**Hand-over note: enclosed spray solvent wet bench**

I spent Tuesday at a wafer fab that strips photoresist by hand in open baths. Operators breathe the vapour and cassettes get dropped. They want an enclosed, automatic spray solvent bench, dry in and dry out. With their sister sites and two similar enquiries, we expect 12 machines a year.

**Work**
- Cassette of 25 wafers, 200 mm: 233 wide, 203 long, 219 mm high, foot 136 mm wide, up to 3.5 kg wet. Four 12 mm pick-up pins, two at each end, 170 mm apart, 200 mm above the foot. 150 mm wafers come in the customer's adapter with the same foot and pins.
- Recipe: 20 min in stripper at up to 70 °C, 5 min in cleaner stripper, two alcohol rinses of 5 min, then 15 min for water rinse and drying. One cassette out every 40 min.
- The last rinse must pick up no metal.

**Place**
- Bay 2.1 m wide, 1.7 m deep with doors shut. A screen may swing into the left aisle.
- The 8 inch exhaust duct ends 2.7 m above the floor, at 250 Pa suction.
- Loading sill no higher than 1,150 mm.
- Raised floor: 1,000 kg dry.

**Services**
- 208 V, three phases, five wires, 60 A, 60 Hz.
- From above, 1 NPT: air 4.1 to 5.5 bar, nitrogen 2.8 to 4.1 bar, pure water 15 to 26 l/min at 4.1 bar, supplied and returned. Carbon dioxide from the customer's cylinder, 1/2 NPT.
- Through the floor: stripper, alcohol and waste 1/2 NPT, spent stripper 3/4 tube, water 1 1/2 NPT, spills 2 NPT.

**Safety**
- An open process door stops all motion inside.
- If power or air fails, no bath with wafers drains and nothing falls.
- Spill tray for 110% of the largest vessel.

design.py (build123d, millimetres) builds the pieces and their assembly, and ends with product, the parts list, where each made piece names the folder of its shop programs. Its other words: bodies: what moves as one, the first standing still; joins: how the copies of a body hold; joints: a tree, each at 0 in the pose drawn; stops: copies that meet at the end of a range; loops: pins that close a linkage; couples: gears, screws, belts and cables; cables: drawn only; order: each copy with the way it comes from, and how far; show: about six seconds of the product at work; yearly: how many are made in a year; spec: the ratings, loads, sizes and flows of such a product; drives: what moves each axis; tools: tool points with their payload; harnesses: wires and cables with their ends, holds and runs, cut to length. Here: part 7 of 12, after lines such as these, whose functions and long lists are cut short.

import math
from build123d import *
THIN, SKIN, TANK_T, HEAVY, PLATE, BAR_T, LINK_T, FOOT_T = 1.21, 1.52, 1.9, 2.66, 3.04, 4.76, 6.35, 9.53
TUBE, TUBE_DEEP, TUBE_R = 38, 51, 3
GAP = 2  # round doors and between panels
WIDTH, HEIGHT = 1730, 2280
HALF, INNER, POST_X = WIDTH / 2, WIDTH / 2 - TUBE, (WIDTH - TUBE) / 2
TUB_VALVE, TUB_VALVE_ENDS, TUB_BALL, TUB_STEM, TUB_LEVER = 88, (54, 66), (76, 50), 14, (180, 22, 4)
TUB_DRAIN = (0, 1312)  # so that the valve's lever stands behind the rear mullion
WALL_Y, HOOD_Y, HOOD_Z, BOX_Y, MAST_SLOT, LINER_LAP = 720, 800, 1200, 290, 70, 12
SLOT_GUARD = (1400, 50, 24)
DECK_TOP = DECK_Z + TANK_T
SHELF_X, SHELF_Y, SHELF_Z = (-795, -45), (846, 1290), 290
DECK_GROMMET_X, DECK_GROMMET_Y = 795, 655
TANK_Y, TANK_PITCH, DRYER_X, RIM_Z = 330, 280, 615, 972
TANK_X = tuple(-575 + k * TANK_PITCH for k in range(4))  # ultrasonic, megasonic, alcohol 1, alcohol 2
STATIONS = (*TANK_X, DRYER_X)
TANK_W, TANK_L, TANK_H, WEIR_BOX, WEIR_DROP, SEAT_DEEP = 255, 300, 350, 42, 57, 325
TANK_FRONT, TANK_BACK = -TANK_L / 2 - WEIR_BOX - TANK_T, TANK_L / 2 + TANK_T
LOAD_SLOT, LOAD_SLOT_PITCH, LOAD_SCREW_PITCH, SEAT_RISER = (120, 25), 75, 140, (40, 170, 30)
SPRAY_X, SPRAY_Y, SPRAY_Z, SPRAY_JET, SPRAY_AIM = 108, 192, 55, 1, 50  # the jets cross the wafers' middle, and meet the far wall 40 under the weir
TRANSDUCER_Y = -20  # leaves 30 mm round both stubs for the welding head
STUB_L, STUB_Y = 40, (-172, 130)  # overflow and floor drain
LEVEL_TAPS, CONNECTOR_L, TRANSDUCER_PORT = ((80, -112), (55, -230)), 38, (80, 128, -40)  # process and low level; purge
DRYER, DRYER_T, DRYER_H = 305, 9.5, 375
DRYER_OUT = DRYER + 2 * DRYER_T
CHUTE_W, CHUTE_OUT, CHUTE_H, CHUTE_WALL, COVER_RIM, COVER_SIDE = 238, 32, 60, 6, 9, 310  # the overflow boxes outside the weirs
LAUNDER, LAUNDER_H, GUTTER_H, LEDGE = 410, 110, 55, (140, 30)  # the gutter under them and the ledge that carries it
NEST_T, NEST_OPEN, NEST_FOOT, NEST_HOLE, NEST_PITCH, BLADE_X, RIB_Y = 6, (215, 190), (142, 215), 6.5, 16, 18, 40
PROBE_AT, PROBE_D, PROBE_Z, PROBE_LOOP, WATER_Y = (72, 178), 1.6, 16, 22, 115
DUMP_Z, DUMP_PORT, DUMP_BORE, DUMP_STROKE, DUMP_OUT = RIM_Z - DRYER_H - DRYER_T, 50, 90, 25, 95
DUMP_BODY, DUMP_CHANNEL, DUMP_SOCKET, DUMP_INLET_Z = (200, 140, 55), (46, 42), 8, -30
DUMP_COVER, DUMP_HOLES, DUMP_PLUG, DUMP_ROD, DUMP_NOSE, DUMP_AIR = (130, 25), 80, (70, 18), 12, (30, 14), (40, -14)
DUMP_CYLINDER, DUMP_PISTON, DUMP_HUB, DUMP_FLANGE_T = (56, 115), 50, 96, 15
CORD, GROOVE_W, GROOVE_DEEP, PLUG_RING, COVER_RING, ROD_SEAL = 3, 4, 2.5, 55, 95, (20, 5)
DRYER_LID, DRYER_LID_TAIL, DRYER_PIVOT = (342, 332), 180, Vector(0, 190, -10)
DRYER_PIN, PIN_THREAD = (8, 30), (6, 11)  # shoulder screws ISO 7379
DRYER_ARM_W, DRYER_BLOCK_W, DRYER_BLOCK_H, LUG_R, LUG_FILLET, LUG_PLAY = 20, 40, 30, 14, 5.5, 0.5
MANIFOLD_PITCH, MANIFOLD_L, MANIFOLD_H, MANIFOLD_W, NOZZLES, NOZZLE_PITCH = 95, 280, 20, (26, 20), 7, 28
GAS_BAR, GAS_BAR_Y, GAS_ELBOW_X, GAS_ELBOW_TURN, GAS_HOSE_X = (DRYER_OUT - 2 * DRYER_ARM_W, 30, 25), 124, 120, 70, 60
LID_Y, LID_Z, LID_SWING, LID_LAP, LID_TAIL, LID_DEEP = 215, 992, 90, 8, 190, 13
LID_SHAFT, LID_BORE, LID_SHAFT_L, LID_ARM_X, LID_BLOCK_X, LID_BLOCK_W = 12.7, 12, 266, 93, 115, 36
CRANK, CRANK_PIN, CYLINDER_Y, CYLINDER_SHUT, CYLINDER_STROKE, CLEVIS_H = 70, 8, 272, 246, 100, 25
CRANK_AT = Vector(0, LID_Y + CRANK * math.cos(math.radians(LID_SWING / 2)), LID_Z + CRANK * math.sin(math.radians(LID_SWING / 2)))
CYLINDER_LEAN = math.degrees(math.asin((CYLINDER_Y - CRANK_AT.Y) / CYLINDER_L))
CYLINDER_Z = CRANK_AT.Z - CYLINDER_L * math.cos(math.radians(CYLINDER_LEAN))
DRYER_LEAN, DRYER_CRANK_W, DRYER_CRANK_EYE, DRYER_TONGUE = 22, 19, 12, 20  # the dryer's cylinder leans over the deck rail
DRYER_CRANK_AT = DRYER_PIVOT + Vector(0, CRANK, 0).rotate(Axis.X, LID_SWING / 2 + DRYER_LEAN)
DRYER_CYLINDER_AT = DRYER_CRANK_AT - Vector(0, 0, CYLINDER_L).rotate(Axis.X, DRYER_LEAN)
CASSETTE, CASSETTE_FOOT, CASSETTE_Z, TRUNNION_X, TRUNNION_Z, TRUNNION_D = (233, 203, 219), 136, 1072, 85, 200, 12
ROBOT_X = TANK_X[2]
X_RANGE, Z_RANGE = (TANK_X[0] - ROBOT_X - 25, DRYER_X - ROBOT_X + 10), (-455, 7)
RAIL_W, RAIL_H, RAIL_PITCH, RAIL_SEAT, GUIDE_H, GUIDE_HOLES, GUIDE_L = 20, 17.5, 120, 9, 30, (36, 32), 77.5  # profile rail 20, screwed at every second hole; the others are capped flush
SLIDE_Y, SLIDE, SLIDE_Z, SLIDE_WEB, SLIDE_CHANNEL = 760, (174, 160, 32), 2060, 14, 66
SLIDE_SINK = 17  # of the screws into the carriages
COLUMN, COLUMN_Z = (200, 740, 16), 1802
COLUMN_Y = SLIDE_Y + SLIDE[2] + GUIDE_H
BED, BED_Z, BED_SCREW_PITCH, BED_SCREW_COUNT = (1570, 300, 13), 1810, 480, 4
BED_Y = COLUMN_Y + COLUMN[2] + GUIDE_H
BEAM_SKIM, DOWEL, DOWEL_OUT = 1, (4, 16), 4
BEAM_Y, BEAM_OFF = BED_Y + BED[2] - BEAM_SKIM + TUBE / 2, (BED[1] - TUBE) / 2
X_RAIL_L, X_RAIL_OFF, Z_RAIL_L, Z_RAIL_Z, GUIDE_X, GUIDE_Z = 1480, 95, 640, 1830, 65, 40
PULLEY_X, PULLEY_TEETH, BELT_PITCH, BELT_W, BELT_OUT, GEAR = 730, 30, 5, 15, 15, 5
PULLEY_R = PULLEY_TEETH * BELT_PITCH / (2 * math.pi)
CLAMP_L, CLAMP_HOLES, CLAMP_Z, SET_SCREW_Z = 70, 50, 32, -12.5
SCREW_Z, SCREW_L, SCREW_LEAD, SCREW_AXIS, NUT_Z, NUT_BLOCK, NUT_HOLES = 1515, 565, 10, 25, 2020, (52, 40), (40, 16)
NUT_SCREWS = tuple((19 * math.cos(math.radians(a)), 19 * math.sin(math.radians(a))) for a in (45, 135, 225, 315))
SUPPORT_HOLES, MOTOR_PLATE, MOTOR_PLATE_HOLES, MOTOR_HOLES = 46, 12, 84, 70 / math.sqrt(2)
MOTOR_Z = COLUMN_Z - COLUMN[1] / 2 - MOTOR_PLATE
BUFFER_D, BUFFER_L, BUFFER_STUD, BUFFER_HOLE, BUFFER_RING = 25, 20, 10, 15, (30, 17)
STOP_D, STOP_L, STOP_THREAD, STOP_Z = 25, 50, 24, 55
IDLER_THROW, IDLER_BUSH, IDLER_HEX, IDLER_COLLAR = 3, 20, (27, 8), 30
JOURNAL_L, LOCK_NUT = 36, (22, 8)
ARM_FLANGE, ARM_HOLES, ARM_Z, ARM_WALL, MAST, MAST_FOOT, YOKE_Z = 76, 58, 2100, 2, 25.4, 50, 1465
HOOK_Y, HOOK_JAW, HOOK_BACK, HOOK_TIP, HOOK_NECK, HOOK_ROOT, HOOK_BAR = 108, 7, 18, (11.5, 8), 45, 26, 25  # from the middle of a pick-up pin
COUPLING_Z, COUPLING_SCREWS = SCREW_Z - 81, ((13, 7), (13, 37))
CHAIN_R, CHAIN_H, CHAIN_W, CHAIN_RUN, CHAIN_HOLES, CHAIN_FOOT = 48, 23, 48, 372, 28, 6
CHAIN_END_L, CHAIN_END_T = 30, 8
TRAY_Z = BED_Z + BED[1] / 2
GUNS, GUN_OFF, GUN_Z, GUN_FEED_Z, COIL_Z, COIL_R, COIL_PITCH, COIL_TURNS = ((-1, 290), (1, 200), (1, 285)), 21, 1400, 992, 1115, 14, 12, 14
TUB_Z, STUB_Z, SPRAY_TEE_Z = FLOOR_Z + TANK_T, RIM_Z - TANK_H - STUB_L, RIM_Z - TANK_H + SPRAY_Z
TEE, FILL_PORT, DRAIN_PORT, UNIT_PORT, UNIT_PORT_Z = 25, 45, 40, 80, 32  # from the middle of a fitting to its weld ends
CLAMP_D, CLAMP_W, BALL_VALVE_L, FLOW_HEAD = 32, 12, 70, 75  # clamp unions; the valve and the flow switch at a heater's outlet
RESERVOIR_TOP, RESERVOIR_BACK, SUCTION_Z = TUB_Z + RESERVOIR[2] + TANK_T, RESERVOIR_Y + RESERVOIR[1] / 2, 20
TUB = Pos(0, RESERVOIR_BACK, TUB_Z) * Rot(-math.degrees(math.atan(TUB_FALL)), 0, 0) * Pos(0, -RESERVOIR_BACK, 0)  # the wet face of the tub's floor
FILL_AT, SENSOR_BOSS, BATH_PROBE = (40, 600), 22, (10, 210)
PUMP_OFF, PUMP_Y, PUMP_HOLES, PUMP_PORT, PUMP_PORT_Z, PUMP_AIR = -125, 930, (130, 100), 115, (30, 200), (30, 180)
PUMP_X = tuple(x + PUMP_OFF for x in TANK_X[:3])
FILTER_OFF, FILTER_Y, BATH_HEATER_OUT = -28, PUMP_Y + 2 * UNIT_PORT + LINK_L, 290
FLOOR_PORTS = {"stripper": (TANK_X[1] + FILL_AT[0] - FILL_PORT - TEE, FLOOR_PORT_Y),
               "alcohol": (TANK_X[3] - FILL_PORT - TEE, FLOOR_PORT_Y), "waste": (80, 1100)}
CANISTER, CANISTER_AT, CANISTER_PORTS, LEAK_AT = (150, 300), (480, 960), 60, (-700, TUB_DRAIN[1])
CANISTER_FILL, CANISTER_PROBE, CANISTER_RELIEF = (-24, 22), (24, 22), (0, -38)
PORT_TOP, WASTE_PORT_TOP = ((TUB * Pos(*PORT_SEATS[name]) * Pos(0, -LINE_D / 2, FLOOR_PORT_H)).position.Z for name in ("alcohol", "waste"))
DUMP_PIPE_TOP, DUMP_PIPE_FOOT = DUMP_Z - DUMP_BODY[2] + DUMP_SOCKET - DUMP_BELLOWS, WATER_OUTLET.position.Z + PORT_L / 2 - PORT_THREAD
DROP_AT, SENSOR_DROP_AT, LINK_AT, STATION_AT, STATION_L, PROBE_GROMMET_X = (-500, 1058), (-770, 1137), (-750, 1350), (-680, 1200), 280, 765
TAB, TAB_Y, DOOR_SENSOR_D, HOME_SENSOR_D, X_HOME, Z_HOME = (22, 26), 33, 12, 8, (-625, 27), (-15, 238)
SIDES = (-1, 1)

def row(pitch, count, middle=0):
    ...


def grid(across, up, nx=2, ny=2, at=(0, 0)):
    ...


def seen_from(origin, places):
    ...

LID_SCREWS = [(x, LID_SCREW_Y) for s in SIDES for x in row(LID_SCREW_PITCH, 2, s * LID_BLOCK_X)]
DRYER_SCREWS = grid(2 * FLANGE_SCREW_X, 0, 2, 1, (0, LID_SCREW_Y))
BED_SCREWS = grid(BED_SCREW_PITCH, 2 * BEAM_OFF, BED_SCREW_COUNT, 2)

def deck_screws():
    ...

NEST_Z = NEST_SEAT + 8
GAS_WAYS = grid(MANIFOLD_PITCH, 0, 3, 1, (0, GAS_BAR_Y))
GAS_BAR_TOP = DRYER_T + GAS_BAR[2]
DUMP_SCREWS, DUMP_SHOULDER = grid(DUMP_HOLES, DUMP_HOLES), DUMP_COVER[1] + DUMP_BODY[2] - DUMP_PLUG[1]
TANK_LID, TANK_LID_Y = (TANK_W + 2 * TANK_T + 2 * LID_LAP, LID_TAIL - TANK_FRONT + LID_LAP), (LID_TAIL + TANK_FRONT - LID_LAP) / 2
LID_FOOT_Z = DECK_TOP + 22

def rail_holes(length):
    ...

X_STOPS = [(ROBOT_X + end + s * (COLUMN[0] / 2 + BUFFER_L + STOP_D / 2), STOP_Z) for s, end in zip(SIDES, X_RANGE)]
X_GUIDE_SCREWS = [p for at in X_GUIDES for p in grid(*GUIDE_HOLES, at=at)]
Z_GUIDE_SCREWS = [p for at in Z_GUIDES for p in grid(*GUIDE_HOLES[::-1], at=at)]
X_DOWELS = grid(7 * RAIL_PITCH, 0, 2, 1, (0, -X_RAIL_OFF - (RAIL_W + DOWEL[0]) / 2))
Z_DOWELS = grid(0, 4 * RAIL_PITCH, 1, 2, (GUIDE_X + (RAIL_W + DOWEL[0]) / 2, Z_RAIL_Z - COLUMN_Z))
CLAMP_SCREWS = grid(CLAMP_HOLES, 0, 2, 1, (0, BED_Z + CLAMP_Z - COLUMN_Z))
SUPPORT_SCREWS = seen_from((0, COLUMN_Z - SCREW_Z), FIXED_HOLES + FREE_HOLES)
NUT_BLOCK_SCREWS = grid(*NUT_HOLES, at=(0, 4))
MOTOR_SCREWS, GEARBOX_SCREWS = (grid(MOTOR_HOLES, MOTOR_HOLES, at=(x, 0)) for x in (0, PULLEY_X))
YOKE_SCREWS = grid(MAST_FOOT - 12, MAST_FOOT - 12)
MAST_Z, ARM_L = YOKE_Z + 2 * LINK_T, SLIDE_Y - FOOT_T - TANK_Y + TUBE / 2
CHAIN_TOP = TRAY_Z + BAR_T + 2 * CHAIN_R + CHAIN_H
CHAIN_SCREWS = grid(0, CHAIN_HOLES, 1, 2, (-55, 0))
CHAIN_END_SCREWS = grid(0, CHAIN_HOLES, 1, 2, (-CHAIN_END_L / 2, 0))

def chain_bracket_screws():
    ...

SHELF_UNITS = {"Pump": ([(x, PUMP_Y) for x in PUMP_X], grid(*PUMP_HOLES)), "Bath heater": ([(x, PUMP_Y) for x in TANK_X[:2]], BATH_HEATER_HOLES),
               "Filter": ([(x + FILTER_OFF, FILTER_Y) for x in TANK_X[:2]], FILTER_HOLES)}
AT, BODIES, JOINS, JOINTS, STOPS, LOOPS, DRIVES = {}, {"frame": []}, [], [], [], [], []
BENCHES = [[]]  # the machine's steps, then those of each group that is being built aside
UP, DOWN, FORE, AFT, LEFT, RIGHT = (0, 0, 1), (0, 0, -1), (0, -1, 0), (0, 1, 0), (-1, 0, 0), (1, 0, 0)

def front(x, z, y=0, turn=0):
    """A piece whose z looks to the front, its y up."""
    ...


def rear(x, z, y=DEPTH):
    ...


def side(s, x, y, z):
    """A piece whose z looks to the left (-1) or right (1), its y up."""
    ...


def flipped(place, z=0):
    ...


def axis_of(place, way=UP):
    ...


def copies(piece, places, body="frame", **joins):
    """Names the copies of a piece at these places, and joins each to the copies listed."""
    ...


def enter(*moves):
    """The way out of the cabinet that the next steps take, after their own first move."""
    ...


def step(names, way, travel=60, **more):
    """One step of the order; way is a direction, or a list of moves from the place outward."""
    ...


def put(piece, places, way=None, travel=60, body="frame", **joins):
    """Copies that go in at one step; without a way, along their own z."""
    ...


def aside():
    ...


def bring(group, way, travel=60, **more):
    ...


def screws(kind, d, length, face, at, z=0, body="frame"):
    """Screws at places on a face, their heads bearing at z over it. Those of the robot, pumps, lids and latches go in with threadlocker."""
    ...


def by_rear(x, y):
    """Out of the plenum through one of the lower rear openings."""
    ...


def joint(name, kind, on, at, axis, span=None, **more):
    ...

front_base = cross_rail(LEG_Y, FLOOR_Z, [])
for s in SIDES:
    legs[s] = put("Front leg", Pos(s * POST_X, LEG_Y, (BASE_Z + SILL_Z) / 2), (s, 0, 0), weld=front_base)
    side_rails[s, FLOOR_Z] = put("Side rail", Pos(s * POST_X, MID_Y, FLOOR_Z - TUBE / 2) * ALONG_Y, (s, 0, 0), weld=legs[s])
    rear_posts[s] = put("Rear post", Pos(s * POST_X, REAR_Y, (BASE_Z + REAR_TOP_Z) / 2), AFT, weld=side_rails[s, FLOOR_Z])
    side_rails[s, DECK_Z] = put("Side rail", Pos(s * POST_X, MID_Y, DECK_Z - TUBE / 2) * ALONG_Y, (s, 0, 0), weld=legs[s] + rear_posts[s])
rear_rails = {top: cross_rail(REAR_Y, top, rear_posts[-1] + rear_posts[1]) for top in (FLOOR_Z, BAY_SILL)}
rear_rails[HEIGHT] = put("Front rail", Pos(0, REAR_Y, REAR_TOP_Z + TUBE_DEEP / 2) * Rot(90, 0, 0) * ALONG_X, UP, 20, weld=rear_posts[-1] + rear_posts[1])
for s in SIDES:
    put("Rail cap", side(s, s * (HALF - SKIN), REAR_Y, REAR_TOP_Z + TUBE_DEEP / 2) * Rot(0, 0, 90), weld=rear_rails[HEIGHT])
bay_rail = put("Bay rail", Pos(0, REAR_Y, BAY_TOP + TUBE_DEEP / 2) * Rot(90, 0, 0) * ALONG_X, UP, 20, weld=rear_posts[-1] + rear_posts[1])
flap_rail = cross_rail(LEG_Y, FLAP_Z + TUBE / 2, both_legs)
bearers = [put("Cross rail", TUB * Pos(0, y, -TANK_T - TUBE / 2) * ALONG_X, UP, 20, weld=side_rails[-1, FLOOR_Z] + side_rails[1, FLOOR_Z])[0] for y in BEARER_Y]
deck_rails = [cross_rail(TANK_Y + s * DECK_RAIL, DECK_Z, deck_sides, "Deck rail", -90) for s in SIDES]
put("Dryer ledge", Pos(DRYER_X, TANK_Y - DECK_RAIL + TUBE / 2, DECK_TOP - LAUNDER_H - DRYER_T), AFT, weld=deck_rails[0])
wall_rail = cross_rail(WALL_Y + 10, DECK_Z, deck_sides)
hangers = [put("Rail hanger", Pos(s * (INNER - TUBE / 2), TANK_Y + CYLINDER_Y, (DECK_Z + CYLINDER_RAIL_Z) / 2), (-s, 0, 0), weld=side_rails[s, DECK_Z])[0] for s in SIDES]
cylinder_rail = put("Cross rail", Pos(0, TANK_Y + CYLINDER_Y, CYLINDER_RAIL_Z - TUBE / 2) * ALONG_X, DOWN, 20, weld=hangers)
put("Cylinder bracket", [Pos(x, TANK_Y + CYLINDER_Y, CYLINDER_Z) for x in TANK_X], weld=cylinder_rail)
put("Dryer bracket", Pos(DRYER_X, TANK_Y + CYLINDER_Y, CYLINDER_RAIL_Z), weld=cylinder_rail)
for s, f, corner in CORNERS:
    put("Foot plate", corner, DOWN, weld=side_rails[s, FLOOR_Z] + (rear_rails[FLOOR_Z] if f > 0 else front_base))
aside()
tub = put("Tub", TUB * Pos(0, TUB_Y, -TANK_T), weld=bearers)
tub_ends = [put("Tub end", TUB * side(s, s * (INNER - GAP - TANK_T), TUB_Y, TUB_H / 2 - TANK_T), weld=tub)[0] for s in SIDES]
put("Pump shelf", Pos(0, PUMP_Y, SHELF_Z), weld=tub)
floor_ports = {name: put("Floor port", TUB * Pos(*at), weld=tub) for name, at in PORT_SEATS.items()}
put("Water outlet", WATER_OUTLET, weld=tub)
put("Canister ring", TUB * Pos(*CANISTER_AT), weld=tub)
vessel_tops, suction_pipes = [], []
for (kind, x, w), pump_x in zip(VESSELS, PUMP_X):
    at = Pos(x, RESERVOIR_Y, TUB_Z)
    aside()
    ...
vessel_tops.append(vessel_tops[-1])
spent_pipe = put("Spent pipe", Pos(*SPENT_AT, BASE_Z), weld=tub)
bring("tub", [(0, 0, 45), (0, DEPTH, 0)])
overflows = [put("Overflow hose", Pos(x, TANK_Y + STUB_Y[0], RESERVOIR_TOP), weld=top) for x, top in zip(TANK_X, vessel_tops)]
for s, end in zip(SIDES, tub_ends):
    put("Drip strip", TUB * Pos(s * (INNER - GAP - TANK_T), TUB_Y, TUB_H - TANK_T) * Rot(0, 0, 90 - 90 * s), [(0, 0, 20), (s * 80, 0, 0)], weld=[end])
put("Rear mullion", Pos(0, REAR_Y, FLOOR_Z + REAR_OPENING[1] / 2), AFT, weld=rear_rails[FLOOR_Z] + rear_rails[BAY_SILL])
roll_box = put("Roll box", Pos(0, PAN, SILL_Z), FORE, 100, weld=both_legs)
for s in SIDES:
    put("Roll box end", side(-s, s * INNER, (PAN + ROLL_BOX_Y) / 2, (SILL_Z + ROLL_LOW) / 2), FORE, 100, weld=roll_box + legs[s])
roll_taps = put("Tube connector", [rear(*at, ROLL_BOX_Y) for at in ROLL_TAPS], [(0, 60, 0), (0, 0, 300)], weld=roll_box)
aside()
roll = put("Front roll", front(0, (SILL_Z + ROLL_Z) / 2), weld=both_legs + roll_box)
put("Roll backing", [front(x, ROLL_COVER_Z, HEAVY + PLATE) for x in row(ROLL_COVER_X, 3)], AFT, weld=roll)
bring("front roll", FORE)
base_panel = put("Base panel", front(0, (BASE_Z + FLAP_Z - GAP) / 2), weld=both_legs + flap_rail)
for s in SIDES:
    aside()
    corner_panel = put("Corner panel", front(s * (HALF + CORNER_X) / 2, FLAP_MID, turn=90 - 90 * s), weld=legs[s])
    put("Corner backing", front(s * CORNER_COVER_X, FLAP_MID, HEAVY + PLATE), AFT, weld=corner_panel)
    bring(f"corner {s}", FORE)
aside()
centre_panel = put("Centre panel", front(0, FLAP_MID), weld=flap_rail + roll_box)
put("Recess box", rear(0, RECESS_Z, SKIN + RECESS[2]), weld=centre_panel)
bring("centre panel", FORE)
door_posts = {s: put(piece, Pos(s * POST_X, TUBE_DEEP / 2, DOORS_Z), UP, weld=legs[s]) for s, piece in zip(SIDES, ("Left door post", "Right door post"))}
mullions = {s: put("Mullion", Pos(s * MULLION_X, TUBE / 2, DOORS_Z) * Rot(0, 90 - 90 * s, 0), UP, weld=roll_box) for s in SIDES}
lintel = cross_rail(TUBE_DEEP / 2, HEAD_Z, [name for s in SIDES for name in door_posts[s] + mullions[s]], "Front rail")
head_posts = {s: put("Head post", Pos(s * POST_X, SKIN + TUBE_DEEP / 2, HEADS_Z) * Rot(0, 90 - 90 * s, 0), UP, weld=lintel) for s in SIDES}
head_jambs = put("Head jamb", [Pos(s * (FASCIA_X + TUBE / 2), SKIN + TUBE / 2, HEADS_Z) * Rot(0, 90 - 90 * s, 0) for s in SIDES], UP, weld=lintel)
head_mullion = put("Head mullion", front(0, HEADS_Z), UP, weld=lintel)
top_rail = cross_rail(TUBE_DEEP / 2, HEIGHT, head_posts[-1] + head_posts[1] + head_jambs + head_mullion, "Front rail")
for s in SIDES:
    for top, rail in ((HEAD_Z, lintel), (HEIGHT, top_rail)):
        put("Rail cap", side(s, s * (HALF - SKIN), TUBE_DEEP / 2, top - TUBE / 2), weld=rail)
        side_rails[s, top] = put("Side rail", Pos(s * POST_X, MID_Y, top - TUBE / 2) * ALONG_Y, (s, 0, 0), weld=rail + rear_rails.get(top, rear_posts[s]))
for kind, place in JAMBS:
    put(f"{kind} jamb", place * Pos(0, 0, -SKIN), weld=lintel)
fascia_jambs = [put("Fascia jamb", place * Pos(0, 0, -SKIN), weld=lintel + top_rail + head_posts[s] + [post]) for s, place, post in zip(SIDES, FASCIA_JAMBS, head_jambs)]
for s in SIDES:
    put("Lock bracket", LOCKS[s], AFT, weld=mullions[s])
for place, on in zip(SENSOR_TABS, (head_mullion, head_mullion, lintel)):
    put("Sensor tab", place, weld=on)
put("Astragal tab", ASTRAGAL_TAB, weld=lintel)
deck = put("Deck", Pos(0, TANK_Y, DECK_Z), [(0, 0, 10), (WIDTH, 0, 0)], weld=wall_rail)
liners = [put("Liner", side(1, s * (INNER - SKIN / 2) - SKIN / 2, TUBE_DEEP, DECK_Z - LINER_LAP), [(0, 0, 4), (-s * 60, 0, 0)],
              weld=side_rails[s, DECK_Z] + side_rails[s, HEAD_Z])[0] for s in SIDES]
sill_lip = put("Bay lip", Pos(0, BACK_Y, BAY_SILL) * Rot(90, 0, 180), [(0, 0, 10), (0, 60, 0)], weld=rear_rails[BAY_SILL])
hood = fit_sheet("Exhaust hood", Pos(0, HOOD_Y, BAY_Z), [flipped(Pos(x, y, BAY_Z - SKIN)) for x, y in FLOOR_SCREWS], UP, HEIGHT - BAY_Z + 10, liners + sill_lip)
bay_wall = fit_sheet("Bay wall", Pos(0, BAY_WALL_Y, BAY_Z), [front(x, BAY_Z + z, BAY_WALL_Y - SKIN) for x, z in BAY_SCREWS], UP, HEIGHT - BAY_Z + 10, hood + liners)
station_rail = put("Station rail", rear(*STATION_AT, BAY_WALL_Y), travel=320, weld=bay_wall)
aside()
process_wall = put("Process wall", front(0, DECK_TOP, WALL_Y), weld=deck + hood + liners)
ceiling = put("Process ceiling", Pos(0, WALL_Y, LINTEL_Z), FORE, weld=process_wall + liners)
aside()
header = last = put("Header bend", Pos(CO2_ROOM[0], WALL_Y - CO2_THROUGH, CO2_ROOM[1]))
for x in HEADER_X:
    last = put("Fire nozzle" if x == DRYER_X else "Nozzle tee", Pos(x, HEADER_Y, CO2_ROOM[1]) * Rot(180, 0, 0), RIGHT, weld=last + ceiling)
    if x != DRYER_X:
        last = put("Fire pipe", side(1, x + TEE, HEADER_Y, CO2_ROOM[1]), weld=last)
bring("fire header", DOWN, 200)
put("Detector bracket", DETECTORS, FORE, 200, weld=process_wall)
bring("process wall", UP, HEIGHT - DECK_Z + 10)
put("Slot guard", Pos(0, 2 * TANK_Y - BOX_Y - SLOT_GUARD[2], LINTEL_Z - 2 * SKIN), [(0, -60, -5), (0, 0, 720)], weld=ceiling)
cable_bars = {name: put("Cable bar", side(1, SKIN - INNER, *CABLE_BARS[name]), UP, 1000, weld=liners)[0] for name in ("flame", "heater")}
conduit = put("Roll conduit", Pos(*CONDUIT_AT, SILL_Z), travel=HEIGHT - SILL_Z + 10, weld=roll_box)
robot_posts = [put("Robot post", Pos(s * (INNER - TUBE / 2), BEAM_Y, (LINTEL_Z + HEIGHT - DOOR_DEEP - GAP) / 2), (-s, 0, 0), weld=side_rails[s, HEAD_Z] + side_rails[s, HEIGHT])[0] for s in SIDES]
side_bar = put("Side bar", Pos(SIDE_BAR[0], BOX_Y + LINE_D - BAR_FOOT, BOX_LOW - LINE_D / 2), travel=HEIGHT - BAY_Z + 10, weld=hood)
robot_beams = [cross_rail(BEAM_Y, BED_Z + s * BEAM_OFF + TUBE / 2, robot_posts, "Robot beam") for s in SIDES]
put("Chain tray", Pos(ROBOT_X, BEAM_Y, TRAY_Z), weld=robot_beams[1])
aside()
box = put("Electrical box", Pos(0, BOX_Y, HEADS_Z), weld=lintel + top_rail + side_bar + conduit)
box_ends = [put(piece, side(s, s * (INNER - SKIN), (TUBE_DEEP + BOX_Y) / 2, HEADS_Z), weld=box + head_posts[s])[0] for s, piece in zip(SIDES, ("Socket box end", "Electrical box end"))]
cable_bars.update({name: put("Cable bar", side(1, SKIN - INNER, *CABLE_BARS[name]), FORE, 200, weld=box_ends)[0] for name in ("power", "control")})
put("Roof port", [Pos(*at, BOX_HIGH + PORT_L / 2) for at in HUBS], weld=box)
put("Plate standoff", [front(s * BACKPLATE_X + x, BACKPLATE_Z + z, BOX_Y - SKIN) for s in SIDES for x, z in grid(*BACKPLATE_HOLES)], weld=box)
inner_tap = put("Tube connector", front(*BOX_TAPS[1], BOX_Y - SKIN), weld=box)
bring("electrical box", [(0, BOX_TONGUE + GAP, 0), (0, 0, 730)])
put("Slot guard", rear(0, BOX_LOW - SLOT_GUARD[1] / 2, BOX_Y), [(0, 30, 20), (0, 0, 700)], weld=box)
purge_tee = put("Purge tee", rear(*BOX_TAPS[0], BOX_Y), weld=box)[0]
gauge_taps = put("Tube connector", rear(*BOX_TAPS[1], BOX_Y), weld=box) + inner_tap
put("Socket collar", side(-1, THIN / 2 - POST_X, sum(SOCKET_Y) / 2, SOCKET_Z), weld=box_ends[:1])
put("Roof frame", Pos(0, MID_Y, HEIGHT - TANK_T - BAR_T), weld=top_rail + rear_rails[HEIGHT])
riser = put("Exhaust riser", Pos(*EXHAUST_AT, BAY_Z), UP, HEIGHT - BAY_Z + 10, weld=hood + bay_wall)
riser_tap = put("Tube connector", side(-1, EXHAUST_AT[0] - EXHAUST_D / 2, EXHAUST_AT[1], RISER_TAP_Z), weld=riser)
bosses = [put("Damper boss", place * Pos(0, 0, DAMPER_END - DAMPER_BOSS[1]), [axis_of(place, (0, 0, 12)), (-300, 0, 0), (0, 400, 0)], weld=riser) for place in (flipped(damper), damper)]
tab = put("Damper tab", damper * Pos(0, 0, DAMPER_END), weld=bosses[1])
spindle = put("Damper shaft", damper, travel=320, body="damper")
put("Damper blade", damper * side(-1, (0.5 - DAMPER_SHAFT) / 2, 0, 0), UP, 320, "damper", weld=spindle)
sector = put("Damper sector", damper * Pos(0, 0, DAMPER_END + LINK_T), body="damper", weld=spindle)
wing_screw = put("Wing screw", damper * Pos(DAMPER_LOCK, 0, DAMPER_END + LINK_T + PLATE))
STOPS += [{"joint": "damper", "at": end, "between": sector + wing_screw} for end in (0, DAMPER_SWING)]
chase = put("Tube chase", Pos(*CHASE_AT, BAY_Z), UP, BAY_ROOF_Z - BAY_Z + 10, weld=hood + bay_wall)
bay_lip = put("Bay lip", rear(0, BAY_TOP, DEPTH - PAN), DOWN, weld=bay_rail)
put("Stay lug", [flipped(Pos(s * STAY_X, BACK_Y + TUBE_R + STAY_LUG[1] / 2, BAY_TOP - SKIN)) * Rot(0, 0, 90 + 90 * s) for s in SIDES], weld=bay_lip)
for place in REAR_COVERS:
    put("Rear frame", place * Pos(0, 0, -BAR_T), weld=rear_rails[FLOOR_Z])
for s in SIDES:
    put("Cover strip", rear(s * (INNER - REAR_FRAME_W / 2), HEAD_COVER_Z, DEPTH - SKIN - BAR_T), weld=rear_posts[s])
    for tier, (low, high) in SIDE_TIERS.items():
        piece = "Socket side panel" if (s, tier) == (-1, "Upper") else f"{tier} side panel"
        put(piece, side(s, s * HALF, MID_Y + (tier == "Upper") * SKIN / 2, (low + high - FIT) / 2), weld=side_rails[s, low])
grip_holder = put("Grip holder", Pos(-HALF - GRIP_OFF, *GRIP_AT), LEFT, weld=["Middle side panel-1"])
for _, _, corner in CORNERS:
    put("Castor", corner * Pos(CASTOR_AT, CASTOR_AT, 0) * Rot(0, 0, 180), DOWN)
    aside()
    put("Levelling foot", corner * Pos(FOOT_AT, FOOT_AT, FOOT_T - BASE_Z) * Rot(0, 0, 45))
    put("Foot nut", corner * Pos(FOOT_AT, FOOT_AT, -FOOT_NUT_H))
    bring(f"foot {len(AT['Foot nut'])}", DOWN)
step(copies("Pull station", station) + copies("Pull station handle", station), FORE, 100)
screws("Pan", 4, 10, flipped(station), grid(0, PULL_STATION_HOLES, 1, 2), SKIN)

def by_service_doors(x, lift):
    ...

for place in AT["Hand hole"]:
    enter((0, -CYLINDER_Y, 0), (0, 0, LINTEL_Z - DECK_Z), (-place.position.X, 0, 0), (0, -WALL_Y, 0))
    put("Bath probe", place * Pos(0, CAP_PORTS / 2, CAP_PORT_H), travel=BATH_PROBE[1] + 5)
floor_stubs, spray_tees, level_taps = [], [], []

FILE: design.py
for k, x in enumerate(TANK_X):
    at = Pos(x, TANK_Y, RIM_Z)
    aside()
    wrap = put("Tank wrap", at, weld=overflows[k])
    weir = put("Tank weir", at * front(0, TANK_T - TANK_H, -TANK_L / 2), UP, weld=wrap)
    put("Cassette seat", at * Pos(0, 0, -SEAT_DEEP), UP, TANK_H, weld=wrap + weir)
    bars = [put(piece, at * Pos(s * SPRAY_X, -TANK_L / 2, SPRAY_Z - TANK_H), AFT, TANK_L + 20, weld=wrap + weir)[0] for s, piece in zip(SIDES, ("Left spray bar", "Spray bar"))]
    spray_tees.append(put("Union tee", flipped(Pos(x, TANK_Y + SPRAY_Y, SPRAY_TEE_Z)), AFT, weld=bars))
    level_taps += put("Tube connector", [at * rear(*tap, TANK_BACK) for tap in LEVEL_TAPS], weld=wrap)
    face = put("Tank front", at * front(0, -TANK_H / 2, TANK_FRONT + TANK_T), weld=wrap)
    for s in SIDES:
        put("Tank side", at * side(s, s * TANK_W / 2, (TANK_FRONT + TANK_BACK) / 2, -TANK_H / 2), weld=wrap + weir + face)
    floor_stubs.append(put("Tank stub", Pos(x, TANK_Y + STUB_Y[1], STUB_Z), DOWN, weld=wrap))
    put("Tank flange", Pos(x, TANK_Y, DECK_TOP), travel=80, weld=wrap)
    if k < 2:
        put(("Ultrasonic transducer", "Megasonic transducer")[k], at * Pos(0, TRANSDUCER_Y, -TANK_H), DOWN, glue=wrap)
    by_service_doors(x, 440)
    bring(f"tank {k + 1}", UP)
    screws("Cap", 6, 12, Pos(x, TANK_Y, DECK_TOP), deck_screws()[:2], PLATE)

# Dryer
dryer, dump = Pos(DRYER_X, TANK_Y, RIM_Z), Pos(DRYER_X, TANK_Y, DUMP_Z)
by_service_doors(DRYER_X + DUMP_OUT, 860)
dump_pipe = put("Dump pipe", Pos(DRYER_X + DUMP_OUT, TANK_Y, DUMP_PIPE_FOOT))
by_service_doors(DRYER_X + DUMP_OUT, 660)
bellows = put("Dump bellows", Pos(DRYER_X + DUMP_OUT, TANK_Y, DUMP_PIPE_TOP), clamp=dump_pipe)
aside()
dryer_floor = put("Dryer floor", dryer * Pos(0, 0, -DRYER_H - DRYER_T))
dryer_ends = put("Dryer end", [dryer * Rot(0, 0, a) * front(0, 0, -DRYER / 2) for a in (0, 180)], UP, weld=dryer_floor)
dryer_sides = put("Dryer side", [dryer * side(s, s * DRYER / 2, 0, 0) for s in SIDES], UP, 400, weld=dryer_floor + dryer_ends)
launder = Pos(DRYER_X, TANK_Y, DECK_TOP)
launder_floor = put("Launder floor", launder * Pos(0, 0, -LAUNDER_H - DRYER_T), UP, 200, weld=dryer_ends + dryer_sides)
for a in row(90, 4, 135):
    put("Launder wall", launder * Rot(0, 0, a) * front(DRYER_T / 2, GUTTER_H / 2 - LAUNDER_H, DRYER_T - LAUNDER / 2), weld=launder_floor)
chutes = [put("Weir chute", launder * Rot(0, 0, a) * rear(0, -CHUTE_H / 2, -DRYER_OUT / 2), UP, 120, weld=[wall])[0]
          for wall, a in zip(dryer_ends + dryer_sides, (0, 180, 270, 90))]
put("Launder cover", launder, UP, 80, weld=chutes + dryer_ends + dryer_sides)
lid_hinge = dryer * Pos(DRYER_PIVOT)
for s in SIDES:
    put("Dryer lid block", lid_hinge * Pos(s * (GAS_BAR[0] / 2 - LUG_PLAY - DRYER_BLOCK_W / 2), 0, 0) * side(1, 0, 0, 0), AFT, weld=dryer_ends[1:])
dump_body = put("Dump body", dump, DOWN, weld=dryer_floor + bellows)
put("Launder pipe", dump * Pos(DUMP_OUT, -DUMP_BODY[1] / 2, DUMP_INLET_Z), FORE, weld=dump_body + launder_floor)
enter((0, 0, 440), (-DRYER_X, 0, 0), (0, 0, 35), (0, -WALL_Y, 0))
bring("dryer", UP)
screws("Flange", 6, 30, launder * Pos(0, 0, DRYER_T), DRYER_SCREWS)
nest = dryer * Pos(0, 0, -DRYER_H)
aside()
nest_plate = put("Nest plate", nest * Pos(0, 0, NEST_Z))
ribs = put("Nest rib", [nest * front(0, 0, s * RIB_Y) for s in SIDES], DOWN, weld=nest_plate, rests=dryer_floor)
put("Nest blade", [nest * side(1, s * BLADE_X, 0, 0) for s in SIDES], UP, 80, weld=ribs)
bring("nest", UP)
probe_holder = put("Probe holder", launder * Pos(*PROBE_AT, DRYER_T))
enter((700 - PROBE_GROMMET_X, 0, 0), (0, -WALL_Y, 0))
put("Lead grommet", Pos(PROBE_GROMMET_X, DECK_GROMMET_Y, DECK_TOP), travel=200, snap=deck)
BENCHES[-1].append({"put": copies("Dryer probe", AT["Probe holder"], crimp=probe_holder), "in_place": "threaded"})


def fit_pin(at, body):
    clevis_pin = put("Clevis pin", side(1, *at), travel=40, body=body)
    put("E clip", side(1, *at) * Pos(0, 0, -10.92) * Rot(0, 0, 180), AFT, 30, body, snap=clevis_pin)


def fit_dryer_lid(name):
    aside()
    lid = put("Dryer lid", dryer, body=name)
    bar = put("Gas bar", dryer * Pos(0, GAS_BAR_Y, DRYER_T), body=name, weld=lid)
    put("Dryer lid arm", [lid_hinge * side(1, s * (GAS_BAR[0] + DRYER_ARM_W) / 2, 0, 0) for s in SIDES], UP, body=name, weld=lid + bar)
    put("Dryer crank", dryer * side(1, *DRYER_CRANK_AT), UP, body=name, weld=lid + bar)
    put("Seat riser", dryer * Pos(0, 0, DRYER_T), body=name, weld=lid)
    put("Dryer manifold", [dryer * Pos(x, 0, 0) for x, _ in GAS_WAYS], DOWN, body=name, weld=lid)
    put("Nozzle", [flipped(dryer * Pos(x, y, -MANIFOLD_H)) for x, y in grid(MANIFOLD_PITCH, NOZZLE_PITCH, len(GAS_WAYS), NOZZLES)], body=name)
    elbows = put("Elbow fitting", [dryer * Pos(s * GAS_ELBOW_X, GAS_BAR_Y, GAS_BAR_TOP) * Rot(0, 0, s * GAS_ELBOW_TURN) for s in SIDES], body=name)
    put("Load seat", dryer * Pos(0, 0, DRYER_T + SEAT_RISER[2] + TANK_T), body=name)
    screws("Flange", 6, 30, AT["Load seat"][-1], grid(0, LOAD_SCREW_PITCH, 1, 2), body=name)
    by_service_doors(DRYER_X, 150)
    bring(name, UP, 100)
    for s in SIDES:
        put("Hinge pin", lid_hinge * side(s, s * (DRYER_OUT / 2 + LUG_PLAY), 0, 0), travel=DRYER_PIN[1] + PIN_THREAD[1] + LUG_PLAY)
    return elbows


def fit_tank_lid(name, hinge):
    x = hinge.position.X
    aside()
    shaft = put("Lid shaft", hinge * side(1, 0, 0, 0), body=name)
    put("Lid crank", hinge * side(1, 0, 0, 0) * Rot(0, 0, LID_SWING / 2), RIGHT, 150, name, weld=shaft)
    arms = [put("Lid arm", hinge * side(1, s * LID_ARM_X, 0, 0), (s, 0, 0), 80, name, weld=shaft)[0] for s in SIDES]
    lid = put("Apron lid" if x == TANK_X[-1] else "Tank lid", Pos(x, TANK_Y + TANK_LID_Y, RIM_Z + SKIN), DOWN, body=name, weld=arms)
    if x == TANK_X[0]:
        put("Load seat", Pos(x, TANK_Y, RIM_Z + SKIN + TANK_T), body=name, weld=lid)
    for s in SIDES:
        put("Lid block", hinge * Pos(s * LID_BLOCK_X, 0, 0), (s, 0, 0))
    by_service_doors(x, 150)
    bring(name, UP, 100)
    screws("Flange", 6, 30, Pos(x, TANK_Y, LID_FOOT_Z), LID_SCREWS)


# Lids. The dryer's goes on first, while there is room for its pins
LIDS = ("ultrasonic lid", "megasonic lid", "first alcohol lid", "second alcohol lid", "dryer lid")
lid_elbows = fit_dryer_lid(LIDS[-1])
for name, x in zip(LIDS, STATIONS):
    if x == DRYER_X:
        hinge, pivot, pin = lid_hinge, dryer.position + DRYER_CYLINDER_AT, dryer.position + DRYER_CRANK_AT
        cylinder = Pos(pivot) * Rot(DRYER_LEAN, 0, 0)
        way = [axis_of(cylinder, (0, 0, 10)), (0, 38, 0), axis_of(cylinder, (0, 0, 250))]
        by_service_doors(x, 140)
    else:
        hinge, pivot, pin = Pos(x, TANK_Y + LID_Y, LID_Z), Vector(x, TANK_Y + CYLINDER_Y, CYLINDER_Z), CRANK_AT + Vector(x, TANK_Y, 0)
        cylinder, way = Pos(pivot) * Rot(CYLINDER_LEAN, 0, 0), UP
        by_service_doors(x, 340)
    pair = step(copies("Cylinder barrel", cylinder, f"{name} barrel") + copies("Cylinder rod", cylinder, f"{name} rod"), way)
    enter((0, 600, 0), (math.copysign(WIDTH / 4, x) - x, 0, 0), (0, 300, 0))
    fit_pin(pivot, "frame")
    put("Reed switch", cylinder, RIGHT, 40, f"{name} barrel", snap=pair[:1])
    if x != DRYER_X:
        fit_tank_lid(name, hinge)
    by_service_doors(x, 150)
    fit_pin(pin, f"{name} rod")
    joint(name, "hinge", "frame", hinge.position, LEFT, (0, LID_SWING), after={"x axis": -TANK_PITCH} if x == ROBOT_X else {})
    joint(f"{name} barrel", "hinge", "frame", pivot, RIGHT, (-8, 8))
    joint(f"{name} rod", "slide", f"{name} barrel", pin, axis_of(cylinder, DOWN), (-0.5, CYLINDER_STROKE - 0.5))
    LOOPS.append({"between": [f"{name} rod", name], "at": list(pin), "axis": RIGHT})
    DRIVES.append({"joint": name, "by": pair, "rated": 17, "peak": 18.8, "speed": 60, "brake": False})  # 345 N pull at 5 bar, on 49.5 of the crank

# Dump valve, slow drain and water inlet of the dryer
dump_cover, dump_cylinder = dump * Pos(0, 0, -DUMP_BODY[2]), dump * Pos(0, 0, -DUMP_BODY[2] - DUMP_COVER[1])
aside()
put("Dump cover", dump_cover)
put("Cover ring", dump_cover * Pos(0, 0, -GROOVE_DEEP / 2))
put("Rod seal", dump_cylinder * Pos(0, 0, DUMP_NOSE[1]), DOWN)

pair = step(copies("Dump cylinder", dump_cylinder) + copies("Dump rod", dump_cylinder, "dump valve"), DOWN, 80)
dump_plug = put("Dump plug", dump, body="dump valve")
put("Plug ring", dump * Pos(0, 0, -GROOVE_DEEP / 2), body="dump valve", press=dump_plug)
by_rear(DRYER_X, TANK_Y)
bring("dump valve", DOWN, 75)
screws("Flange", 6, 30, flipped(dump_cover, -DUMP_FLANGE_T), DUMP_SCREWS)
joint("dump valve", "slide", "frame", dump.position, DOWN, (0, DUMP_STROKE))
STOPS += [{"joint": "dump valve", "at": 0, "between": dump_plug + dryer_floor}, {"joint": "dump valve", "at": DUMP_STROKE, "between": pair}]
DRIVES.append({"joint": "dump valve", "by": pair, "rated": 400, "peak": 440, "speed": 50, "brake": False})  # spring 400 N shut, 500 N open; air 925 N at 5 bar
slow_drain = put("Water valve", dump * Pos(0, -WATER_Y, -FILL_PORT) * Rot(0, 0, 90), [(0, -5, -5), (-130, 0, 0)], weld=dryer_floor + dump_body)
aside()
water_valve = put("Water valve", dump * Pos(0, WATER_Y, -FILL_PORT), weld=dryer_floor)
put("Water manifold", dump * Pos(FILL_PORT, WATER_Y, -FILL_PORT), RIGHT, weld=water_valve)
bring("water inlet", DOWN, 10)

# Drains: spent stripper, with the resist in it, leaves the first tank by a line of its own; the others go to the waste tank
for k, x in enumerate(TANK_X):
    at = Pos(x, TANK_Y + STUB_Y[1], STUB_Z - DRAIN_PORT)
    by_rear(x, TANK_Y + STUB_Y[1])
    if k:
        aside()
        valve = put("Drain valve", at, weld=floor_stubs[k])
        put("Drain pipe", at * Pos(DRAIN_PORT, 0, 0), RIGHT, weld=valve + vessel_tops[-1])
        bring(f"drain {k + 1}", [(0, 20, 0), (20, 0, 0), (0, 0, 10)])
    else:
        put("Drain valve", at * Rot(0, 0, 90), RIGHT, weld=floor_stubs[k] + spent_pipe)


def fit_fill(liquid, first, mouths, source, foot=PORT_TOP):
    """Fresh liquid from the floor to two valves that face each other, a tank's pitch apart."""
    x, y, z = first.position
    valves = []
    aside()
    for k, mouth in enumerate(mouths):
        valves += put("Fill valve", Pos(k * TANK_PITCH, 0, 0) * first * Rot(0, 0, 180 * k), RIGHT, weld=mouth + valves[-1:])
        if not k:
            link = put("Link pipe", side(1, x + FILL_PORT, y, z), weld=valves)
            valves += put("Union tee", rear(FLOOR_PORTS[liquid][0], z, y), RIGHT, weld=link)
    by_rear(x + TANK_PITCH / 2, y)
    bring(f"{liquid} valves", [axis_of(first, (0, 0, -25)), (10, 0, 0)])
    put(f"{liquid.capitalize()} pipe", Pos(*FLOOR_PORTS[liquid], foot), [(0, 90, 0), (0, 0, 150)], weld=source + valves[1:2])


fit_fill("stripper", Pos(TANK_X[0], 0, RESERVOIR_TOP + FILL_PORT) * Pos(*FILL_AT) * Rot(180, 0, 0), vessel_tops[:2], floor_ports["stripper"])
by_rear(*FLOOR_PORTS["alcohol"])
branch = Pos(*FLOOR_PORTS["alcohol"], PORT_TOP + TEE)
alcohol_tee = put("Union tee", branch * rear(0, 0, 0) * Rot(0, 0, 90), UP, 150, weld=floor_ports["alcohol"])
fit_fill("alcohol", Pos(TANK_X[2], TANK_Y + SPRAY_Y, SPRAY_TEE_Z - TEE - FILL_PORT), spray_tees[2:], alcohol_tee, PORT_TOP + 2 * TEE)

# Valve and leak sensor at the tub's low edge
enter()
drain = TUB * Pos(*TUB_DRAIN, -TANK_T)
tub_valve = drain * Pos(0, 0, -TUB_VALVE_ENDS[0])
pair = step(copies("Tub valve", tub_valve, weld=tub) + copies("Tub valve lever", tub_valve, "tub valve"), DOWN, 20)
joint("tub valve", "hinge", "frame", tub_valve.position, axis_of(tub_valve, AFT), (0, 90), holds_by=pair)
by_rear(*LEAK_AT)
put("Leak sensor", TUB * Pos(*LEAK_AT) * Rot(0, 0, 180), travel=160, rests=tub)


def fit_unit(piece, k, pipes):
    (x, y), fixing = SHELF_UNITS[piece][0][k], SHELF_UNITS[piece][1]
    by_rear(x, y)
    unit = put(piece, Pos(x, y, SHELF_Z), travel=10, weld=pipes)  # only the ferrules of its clamp unions are welded on, and it comes out between them
    for u in sorted({u for u, _ in fixing}):
        enter((math.copysign(12, u), 0, 0), (0, 600, 0))
        screws("Cap", 6, 12, Pos(x, y, SHELF_Z), [at for at in fixing if at[0] == u], 6)
    by_rear(x, y)
    return unit


# Stripper loops: weir, reservoir, pump, filter, heater, ball valve, spray bars; the third pump empties the waste tank
for k, x in enumerate(TANK_X[:3]):
    pump, delivery = fit_unit("Pump", k, suction_pipes[k]), Pos(PUMP_X[k], PUMP_Y + PUMP_PORT, SHELF_Z + PUMP_PORT_Z[1])
    if k < 2:
        line = put("Feed pipe", Pos(x, TANK_Y + SPRAY_Y, SPRAY_TEE_Z - TEE), [(0, 0, -5), (25, 0, -17)], weld=spray_tees[k])
        line = put("Ball valve", front(x, SHELF_Z + BATH_HEATER_OUT, PUMP_Y - UNIT_PORT - BALL_VALVE_L / 2), AFT, weld=line)
        heater = fit_unit("Bath heater", k, line)
        fit_unit("Filter", k, put("Discharge pipe", delivery, AFT, weld=pump) + put("Link pipe", rear(x, SHELF_Z + UNIT_PORT_Z, PUMP_Y + UNIT_PORT), weld=heater))
put("Waste pipe", Pos(*FLOOR_PORTS["waste"], WASTE_PORT_TOP), [(0, 0, 150), (WIDTH / 4, 0, 0)], weld=pump + floor_ports["waste"])
canister, canister_top = put("Canister", TUB * Pos(*CANISTER_AT), travel=160, rests=tub), TUB * Pos(*CANISTER_AT, CANISTER[1])
put("Bath probe", canister_top * Pos(*CANISTER_PROBE, -12), travel=BATH_PROBE[1] + 60)
canister_valve = put("Fill valve", flipped(canister_top * Pos(*CANISTER_FILL), FILL_PORT), UP, weld=canister)
put("Canister pipe", branch * Pos(0, TEE, 0), [(0, 60, 0), (0, 0, 100)], weld=alcohol_tee + canister_valve)

# Robot: travel along the tanks
bed, column = front(0, BED_Z, BED_Y), front(ROBOT_X, COLUMN_Z, COLUMN_Y)
enter((0, -140, 0), (0, 0, 700))
aside()
bed_plate = put("Robot bed", bed)
put("Dowel", [bed * Pos(*at, DOWEL_OUT - DOWEL[1]) for at in X_DOWELS], press=bed_plate)
for s in SIDES:
    carriages = [bed * Pos(ROBOT_X + u * GUIDE_X, s * X_RAIL_OFF, 0) for u in SIDES]
    put("X rail", bed * Pos(0, s * X_RAIL_OFF, 0))
    screws("Cap", 5, 20, bed, [(x, s * X_RAIL_OFF) for x in rail_holes(X_RAIL_L)], RAIL_SEAT)
    put("Guide carriage", carriages, LEFT, 900, "x axis")
stop_posts = put("Stop post", [flipped(bed * Pos(*at)) for at in X_STOPS], FORE)
screws("Cap", 10, 30, flipped(bed, -BED[2]), [(-x, z) for x, z in X_STOPS])
put("Home sensor", flipped(bed * Pos(*X_HOME), -BED[2]))  # sees the belt's clamp, 1 mm away
gearbox = bed * Pos(PULLEY_X, 0, -BED[2])
step(copies("Gearbox", gearbox) + copies("Gearbox output", gearbox, "x pulley") + copies("Gearbox input", gearbox, "x rotor"), AFT)
screws("Cap", 5, 16, bed, GEARBOX_SCREWS, -6)
x_motor = step(copies("X motor", gearbox * Pos(0, 0, -78)) + copies("X motor shaft", gearbox * Pos(0, 0, -78), "x rotor"), AFT)
screws("Cap", 5, 16, flipped(gearbox), MOTOR_SCREWS, 78 + 7.5)
put("Drive pulley", bed * Pos(PULLEY_X, 0, BELT_OUT), body="x pulley")
put("Set screw", bed * front(PULLEY_X, BELT_OUT + SET_SCREW_Z, -16), body="x pulley")
put("Idler bush", bed * Pos(-PULLEY_X, -IDLER_THROW, -BED[2]) * Rot(0, 0, 90), AFT)
step(copies("Idler axle", bed * Pos(-PULLEY_X, 0, BELT_OUT)) + copies("Idler pulley", bed * Pos(-PULLEY_X, 0, BELT_OUT), "x idler"), FORE)
BENCHES[-1].append({"put": copies("Belt", bed * Pos(0, 0, BELT_OUT)), "in_place": "wound"})
put("Belt clamp", bed * Pos(ROBOT_X, 0, BELT_OUT), body="x axis")
bring("robot bed", FORE)
screws("Cap", 6, 12, bed, BED_SCREWS, -7)

# Robot: lift
slide, screw_axis = front(ROBOT_X, SLIDE_Z, SLIDE_Y), Pos(ROBOT_X, COLUMN_Y - SCREW_AXIS, 0)
aside()
column_plate = put("Robot column", column, body="x axis")
put("Dowel", [column * Pos(*at, DOWEL_OUT - DOWEL[1]) for at in Z_DOWELS], body="x axis", press=column_plate)
for s in SIDES:
    put("Z rail", front(ROBOT_X + s * GUIDE_X, Z_RAIL_Z, COLUMN_Y, 90), body="x axis")
    screws("Cap", 5, 20, column, [(s * GUIDE_X, z + Z_RAIL_Z - COLUMN_Z) for z in rail_holes(Z_RAIL_L)], RAIL_SEAT, "x axis")
    put("Guide carriage", [front(ROBOT_X + s * GUIDE_X, SLIDE_Z + u * GUIDE_Z, COLUMN_Y, 90) for u in SIDES], UP, 200, "z axis")
buffers = [put("Buffer", side(s, ROBOT_X + s * COLUMN[0] / 2, COLUMN_Y + COLUMN[2] / 2, BED_Z + STOP_Z), body="x axis")[0] for s in SIDES]
put("Home sensor", flipped(column * Pos(*Z_HOME), -COLUMN[2]), body="x axis")  # sees the nut block, 1 mm away
aside()
step(copies("Ball screw", screw_axis * Pos(0, 0, SCREW_Z), "z screw") + copies("Ball nut", screw_axis * Pos(0, 0, NUT_Z - NUT_BLOCK[1] / 2), "z axis"), UP)
put("Nut block", screw_axis * Pos(0, 0, NUT_Z), UP, 100, "z axis")
screws("Cap", 5, 20, flipped(screw_axis, NUT_Z - NUT_BLOCK[1] / 2), NUT_SCREWS, 10, "z axis")
buffer_rings = []
for piece, z, way in (("Fixed support", 0, DOWN), ("Free support", SCREW_L - 6 - BUFFER_L, UP)):
    buffer_rings += put("Buffer ring", screw_axis * Pos(0, 0, SCREW_Z + z), way, 80, "x axis")
    put(piece, screw_axis * Pos(0, 0, SCREW_Z), way, body="x axis", glue=buffer_rings[-1:])
put("Lock nut", screw_axis * Pos(0, 0, SCREW_Z - JOURNAL_L), DOWN, body="z screw")
put("Coupling", screw_axis * Pos(0, 0, COUPLING_Z), DOWN, body="z screw", clamp=["Ball screw-1"])
screws("Cap", 4, 12, screw_axis * side(1, 0, 0, COUPLING_Z), COUPLING_SCREWS, 5, "z screw")
bring("ball screw", FORE)
screws("Cap", 6, 50, column, SUPPORT_SCREWS, SCREW_AXIS + 11, "x axis")
motor = screw_axis * Pos(0, 0, MOTOR_Z)
put("Motor plate", motor, DOWN, body="x axis")
screws("Cap", 6, 25, flipped(motor), grid(MOTOR_PLATE_HOLES, 0, 2, 1, (0, SCREW_AXIS + COLUMN[2] / 2)), body="x axis")
z_motor = step(copies("Z motor", motor, "x axis") + copies("Z motor shaft", motor, "z screw", clamp=["Coupling-1"]), DOWN)
screws("Cap", 5, 16, flipped(motor), MOTOR_SCREWS, 7.5, "x axis")
put("Robot slide", slide, body="z axis")
screws("Cap", 5, 20, slide, Z_GUIDE_SCREWS, -SLIDE_SINK, "z axis")
screws("Cap", 5, 16, slide, seen_from((0, SLIDE_Z - NUT_Z), NUT_BLOCK_SCREWS), -6, "z axis")
enter((0, 0, 1020))
bring("robot column", FORE, 10)
enter((0, -140, 0), (0, 0, 700))
screws("Cap", 5, 16, column, X_GUIDE_SCREWS, -5.4, "x axis")
screws("Cap", 5, 20, column, CLAMP_SCREWS, -5.4, "x axis")
enter((0, 0, 850))
chain = Pos(ROBOT_X, BEAM_Y, TRAY_Z + BAR_T)
chain_end = Pos(ROBOT_X, BEAM_Y, CHAIN_TOP)
step(copies("Drag chain", chain) + copies("Chain end", chain_end, "x axis"), UP)
screws("Pan", 4, 10, chain, CHAIN_SCREWS, CHAIN_FOOT)
put("Chain bracket", Pos(ROBOT_X, COLUMN_Y + COLUMN[2], CHAIN_TOP), AFT, body="x axis")
screws("Cap", 5, 16, flipped(column, -COLUMN[2]), chain_bracket_screws(), PLATE, "x axis")
screws("Pan", 4, 10, chain_end, CHAIN_END_SCREWS, CHAIN_END_T + PLATE, "x axis")
mast, flange = Pos(ROBOT_X, TANK_Y, 0), front(ROBOT_X, ARM_Z, SLIDE_Y)
aside()
arm = put("Robot arm", front(ROBOT_X, ARM_Z, SLIDE_Y - FOOT_T - ARM_L / 2), body="z axis")
put("Arm flange", flange, AFT, body="z axis", weld=arm)
post = put("Robot mast", mast * Pos(0, 0, (MAST_Z + ARM_Z - TUBE / 2) / 2), DOWN, body="z axis", weld=arm)
put("Mast foot", mast * Pos(0, 0, MAST_Z - LINK_T), DOWN, body="z axis", weld=post)
bring("robot arm", [(0, -GAP, 0), (SLOT_GUARD[0] / 2 + MAST_FOOT - ROBOT_X, 0, 0)])
screws("Cap", 6, 25, flange, grid(ARM_HOLES - 8, ARM_HOLES), FOOT_T, "z axis")
enter((0, -500, 0))
aside()
yoke = put("Fork yoke", mast * Pos(0, 0, YOKE_Z), body="z axis")

put("Fork hook", [mast * front(0, CASSETTE_Z + TRUNNION_Z, s * HOOK_Y) for s in SIDES], DOWN, body="z axis", weld=yoke)
bring("fork", DOWN, 10)
screws("Cap", 5, 16, mast * Pos(0, 0, MAST_Z), YOKE_SCREWS, body="z axis")
joint("x axis", "slide", "frame", (ROBOT_X, BED_Y, BED_Z), RIGHT, X_RANGE)
joint("z axis", "slide", "x axis", (ROBOT_X, COLUMN_Y, SLIDE_Z), UP, Z_RANGE, after={LIDS[1]: LID_SWING, "x axis": -TANK_PITCH})
joint("z screw", "hinge", "x axis", motor.position, UP)
for name, x in (("x pulley", PULLEY_X), ("x rotor", PULLEY_X), ("x idler", -PULLEY_X)):
    joint(name, "hinge", "frame", (x, BED_Y - BELT_OUT, BED_Z), AFT)
STOPS += [{"joint": "x axis", "at": end, "between": pair} for end, *pair in zip(X_RANGE, buffers, stop_posts)]
STOPS += [{"joint": "z axis", "at": end, "between": ["Ball nut-1", ring]} for end, ring in zip(Z_RANGE, buffer_rings)]
DRIVES[:0] = [{"joint": "x axis", "by": x_motor, "rated": 250, "peak": 750, "speed": 500, "brake": False},  # 1.27 N m x 5 on a radius of 23.9
              {"joint": "z axis", "by": z_motor, "rated": 715, "peak": 2140, "speed": 300, "brake": True}]  # 1.27 N m on a lead of 10
COUPLES = [{"follows": "x pulley", "drive": "x axis", "ratio": math.degrees(1 / PULLEY_R), "between": ["Drive pulley-1", "Belt clamp-1"], "belt": "Belt-1"},
           {"follows": "x idler", "drive": "x pulley", "between": ["Idler pulley-1", "Drive pulley-1"], "belt": "Belt-1"},
           {"follows": "x rotor", "drive": "x pulley", "ratio": GEAR, "between": ["Gearbox input-1", "Gearbox output-1"], "unit": True},
           {"follows": "z screw", "drive": "z axis", "ratio": -360 / SCREW_LEAD, "between": ["Ball screw-1", "Ball nut-1"], "unit": True}]

# Spray guns and flame detectors
for s, y in GUNS:
    place = Pos(s * (INNER - SKIN - GUN_OFF), y, 0)
    enter((-s * 80, 0, 0), (0, 0, 60), (0, -400, 0))
    brackets = put("Gun bracket", [place * Pos(0, 0, z) * Rot(0, 0, 90 - 90 * s) for z in (GUN_FEED_Z, GUN_Z)], UP, 22, weld=[liners[s > 0]])
    put("Gun fitting", place * Pos(0, 0, GUN_FEED_Z), travel=40)
    enter()
    put("Panel nut", place * Pos(0, 0, GUN_FEED_Z - TANK_T), [(0, 0, -16), (0, -42, 0), (0, 0, 120), (-s * 80, 0, 0), (0, -400, 0)])
    enter((-s * 80, 0, 0), (0, -400, 0))
    put("Spray gun", place * Pos(0, 0, GUN_Z), travel=100, rests=brackets[1:])
    enter((0, 0, 60), (-s * 80, 0, 0), (0, -400, 0))
    put("Gun hose", place * Pos(0, 0, GUN_FEED_Z + 32) * Rot(0, 0, 90), (-s, 0, 0))
flame_grommets = []
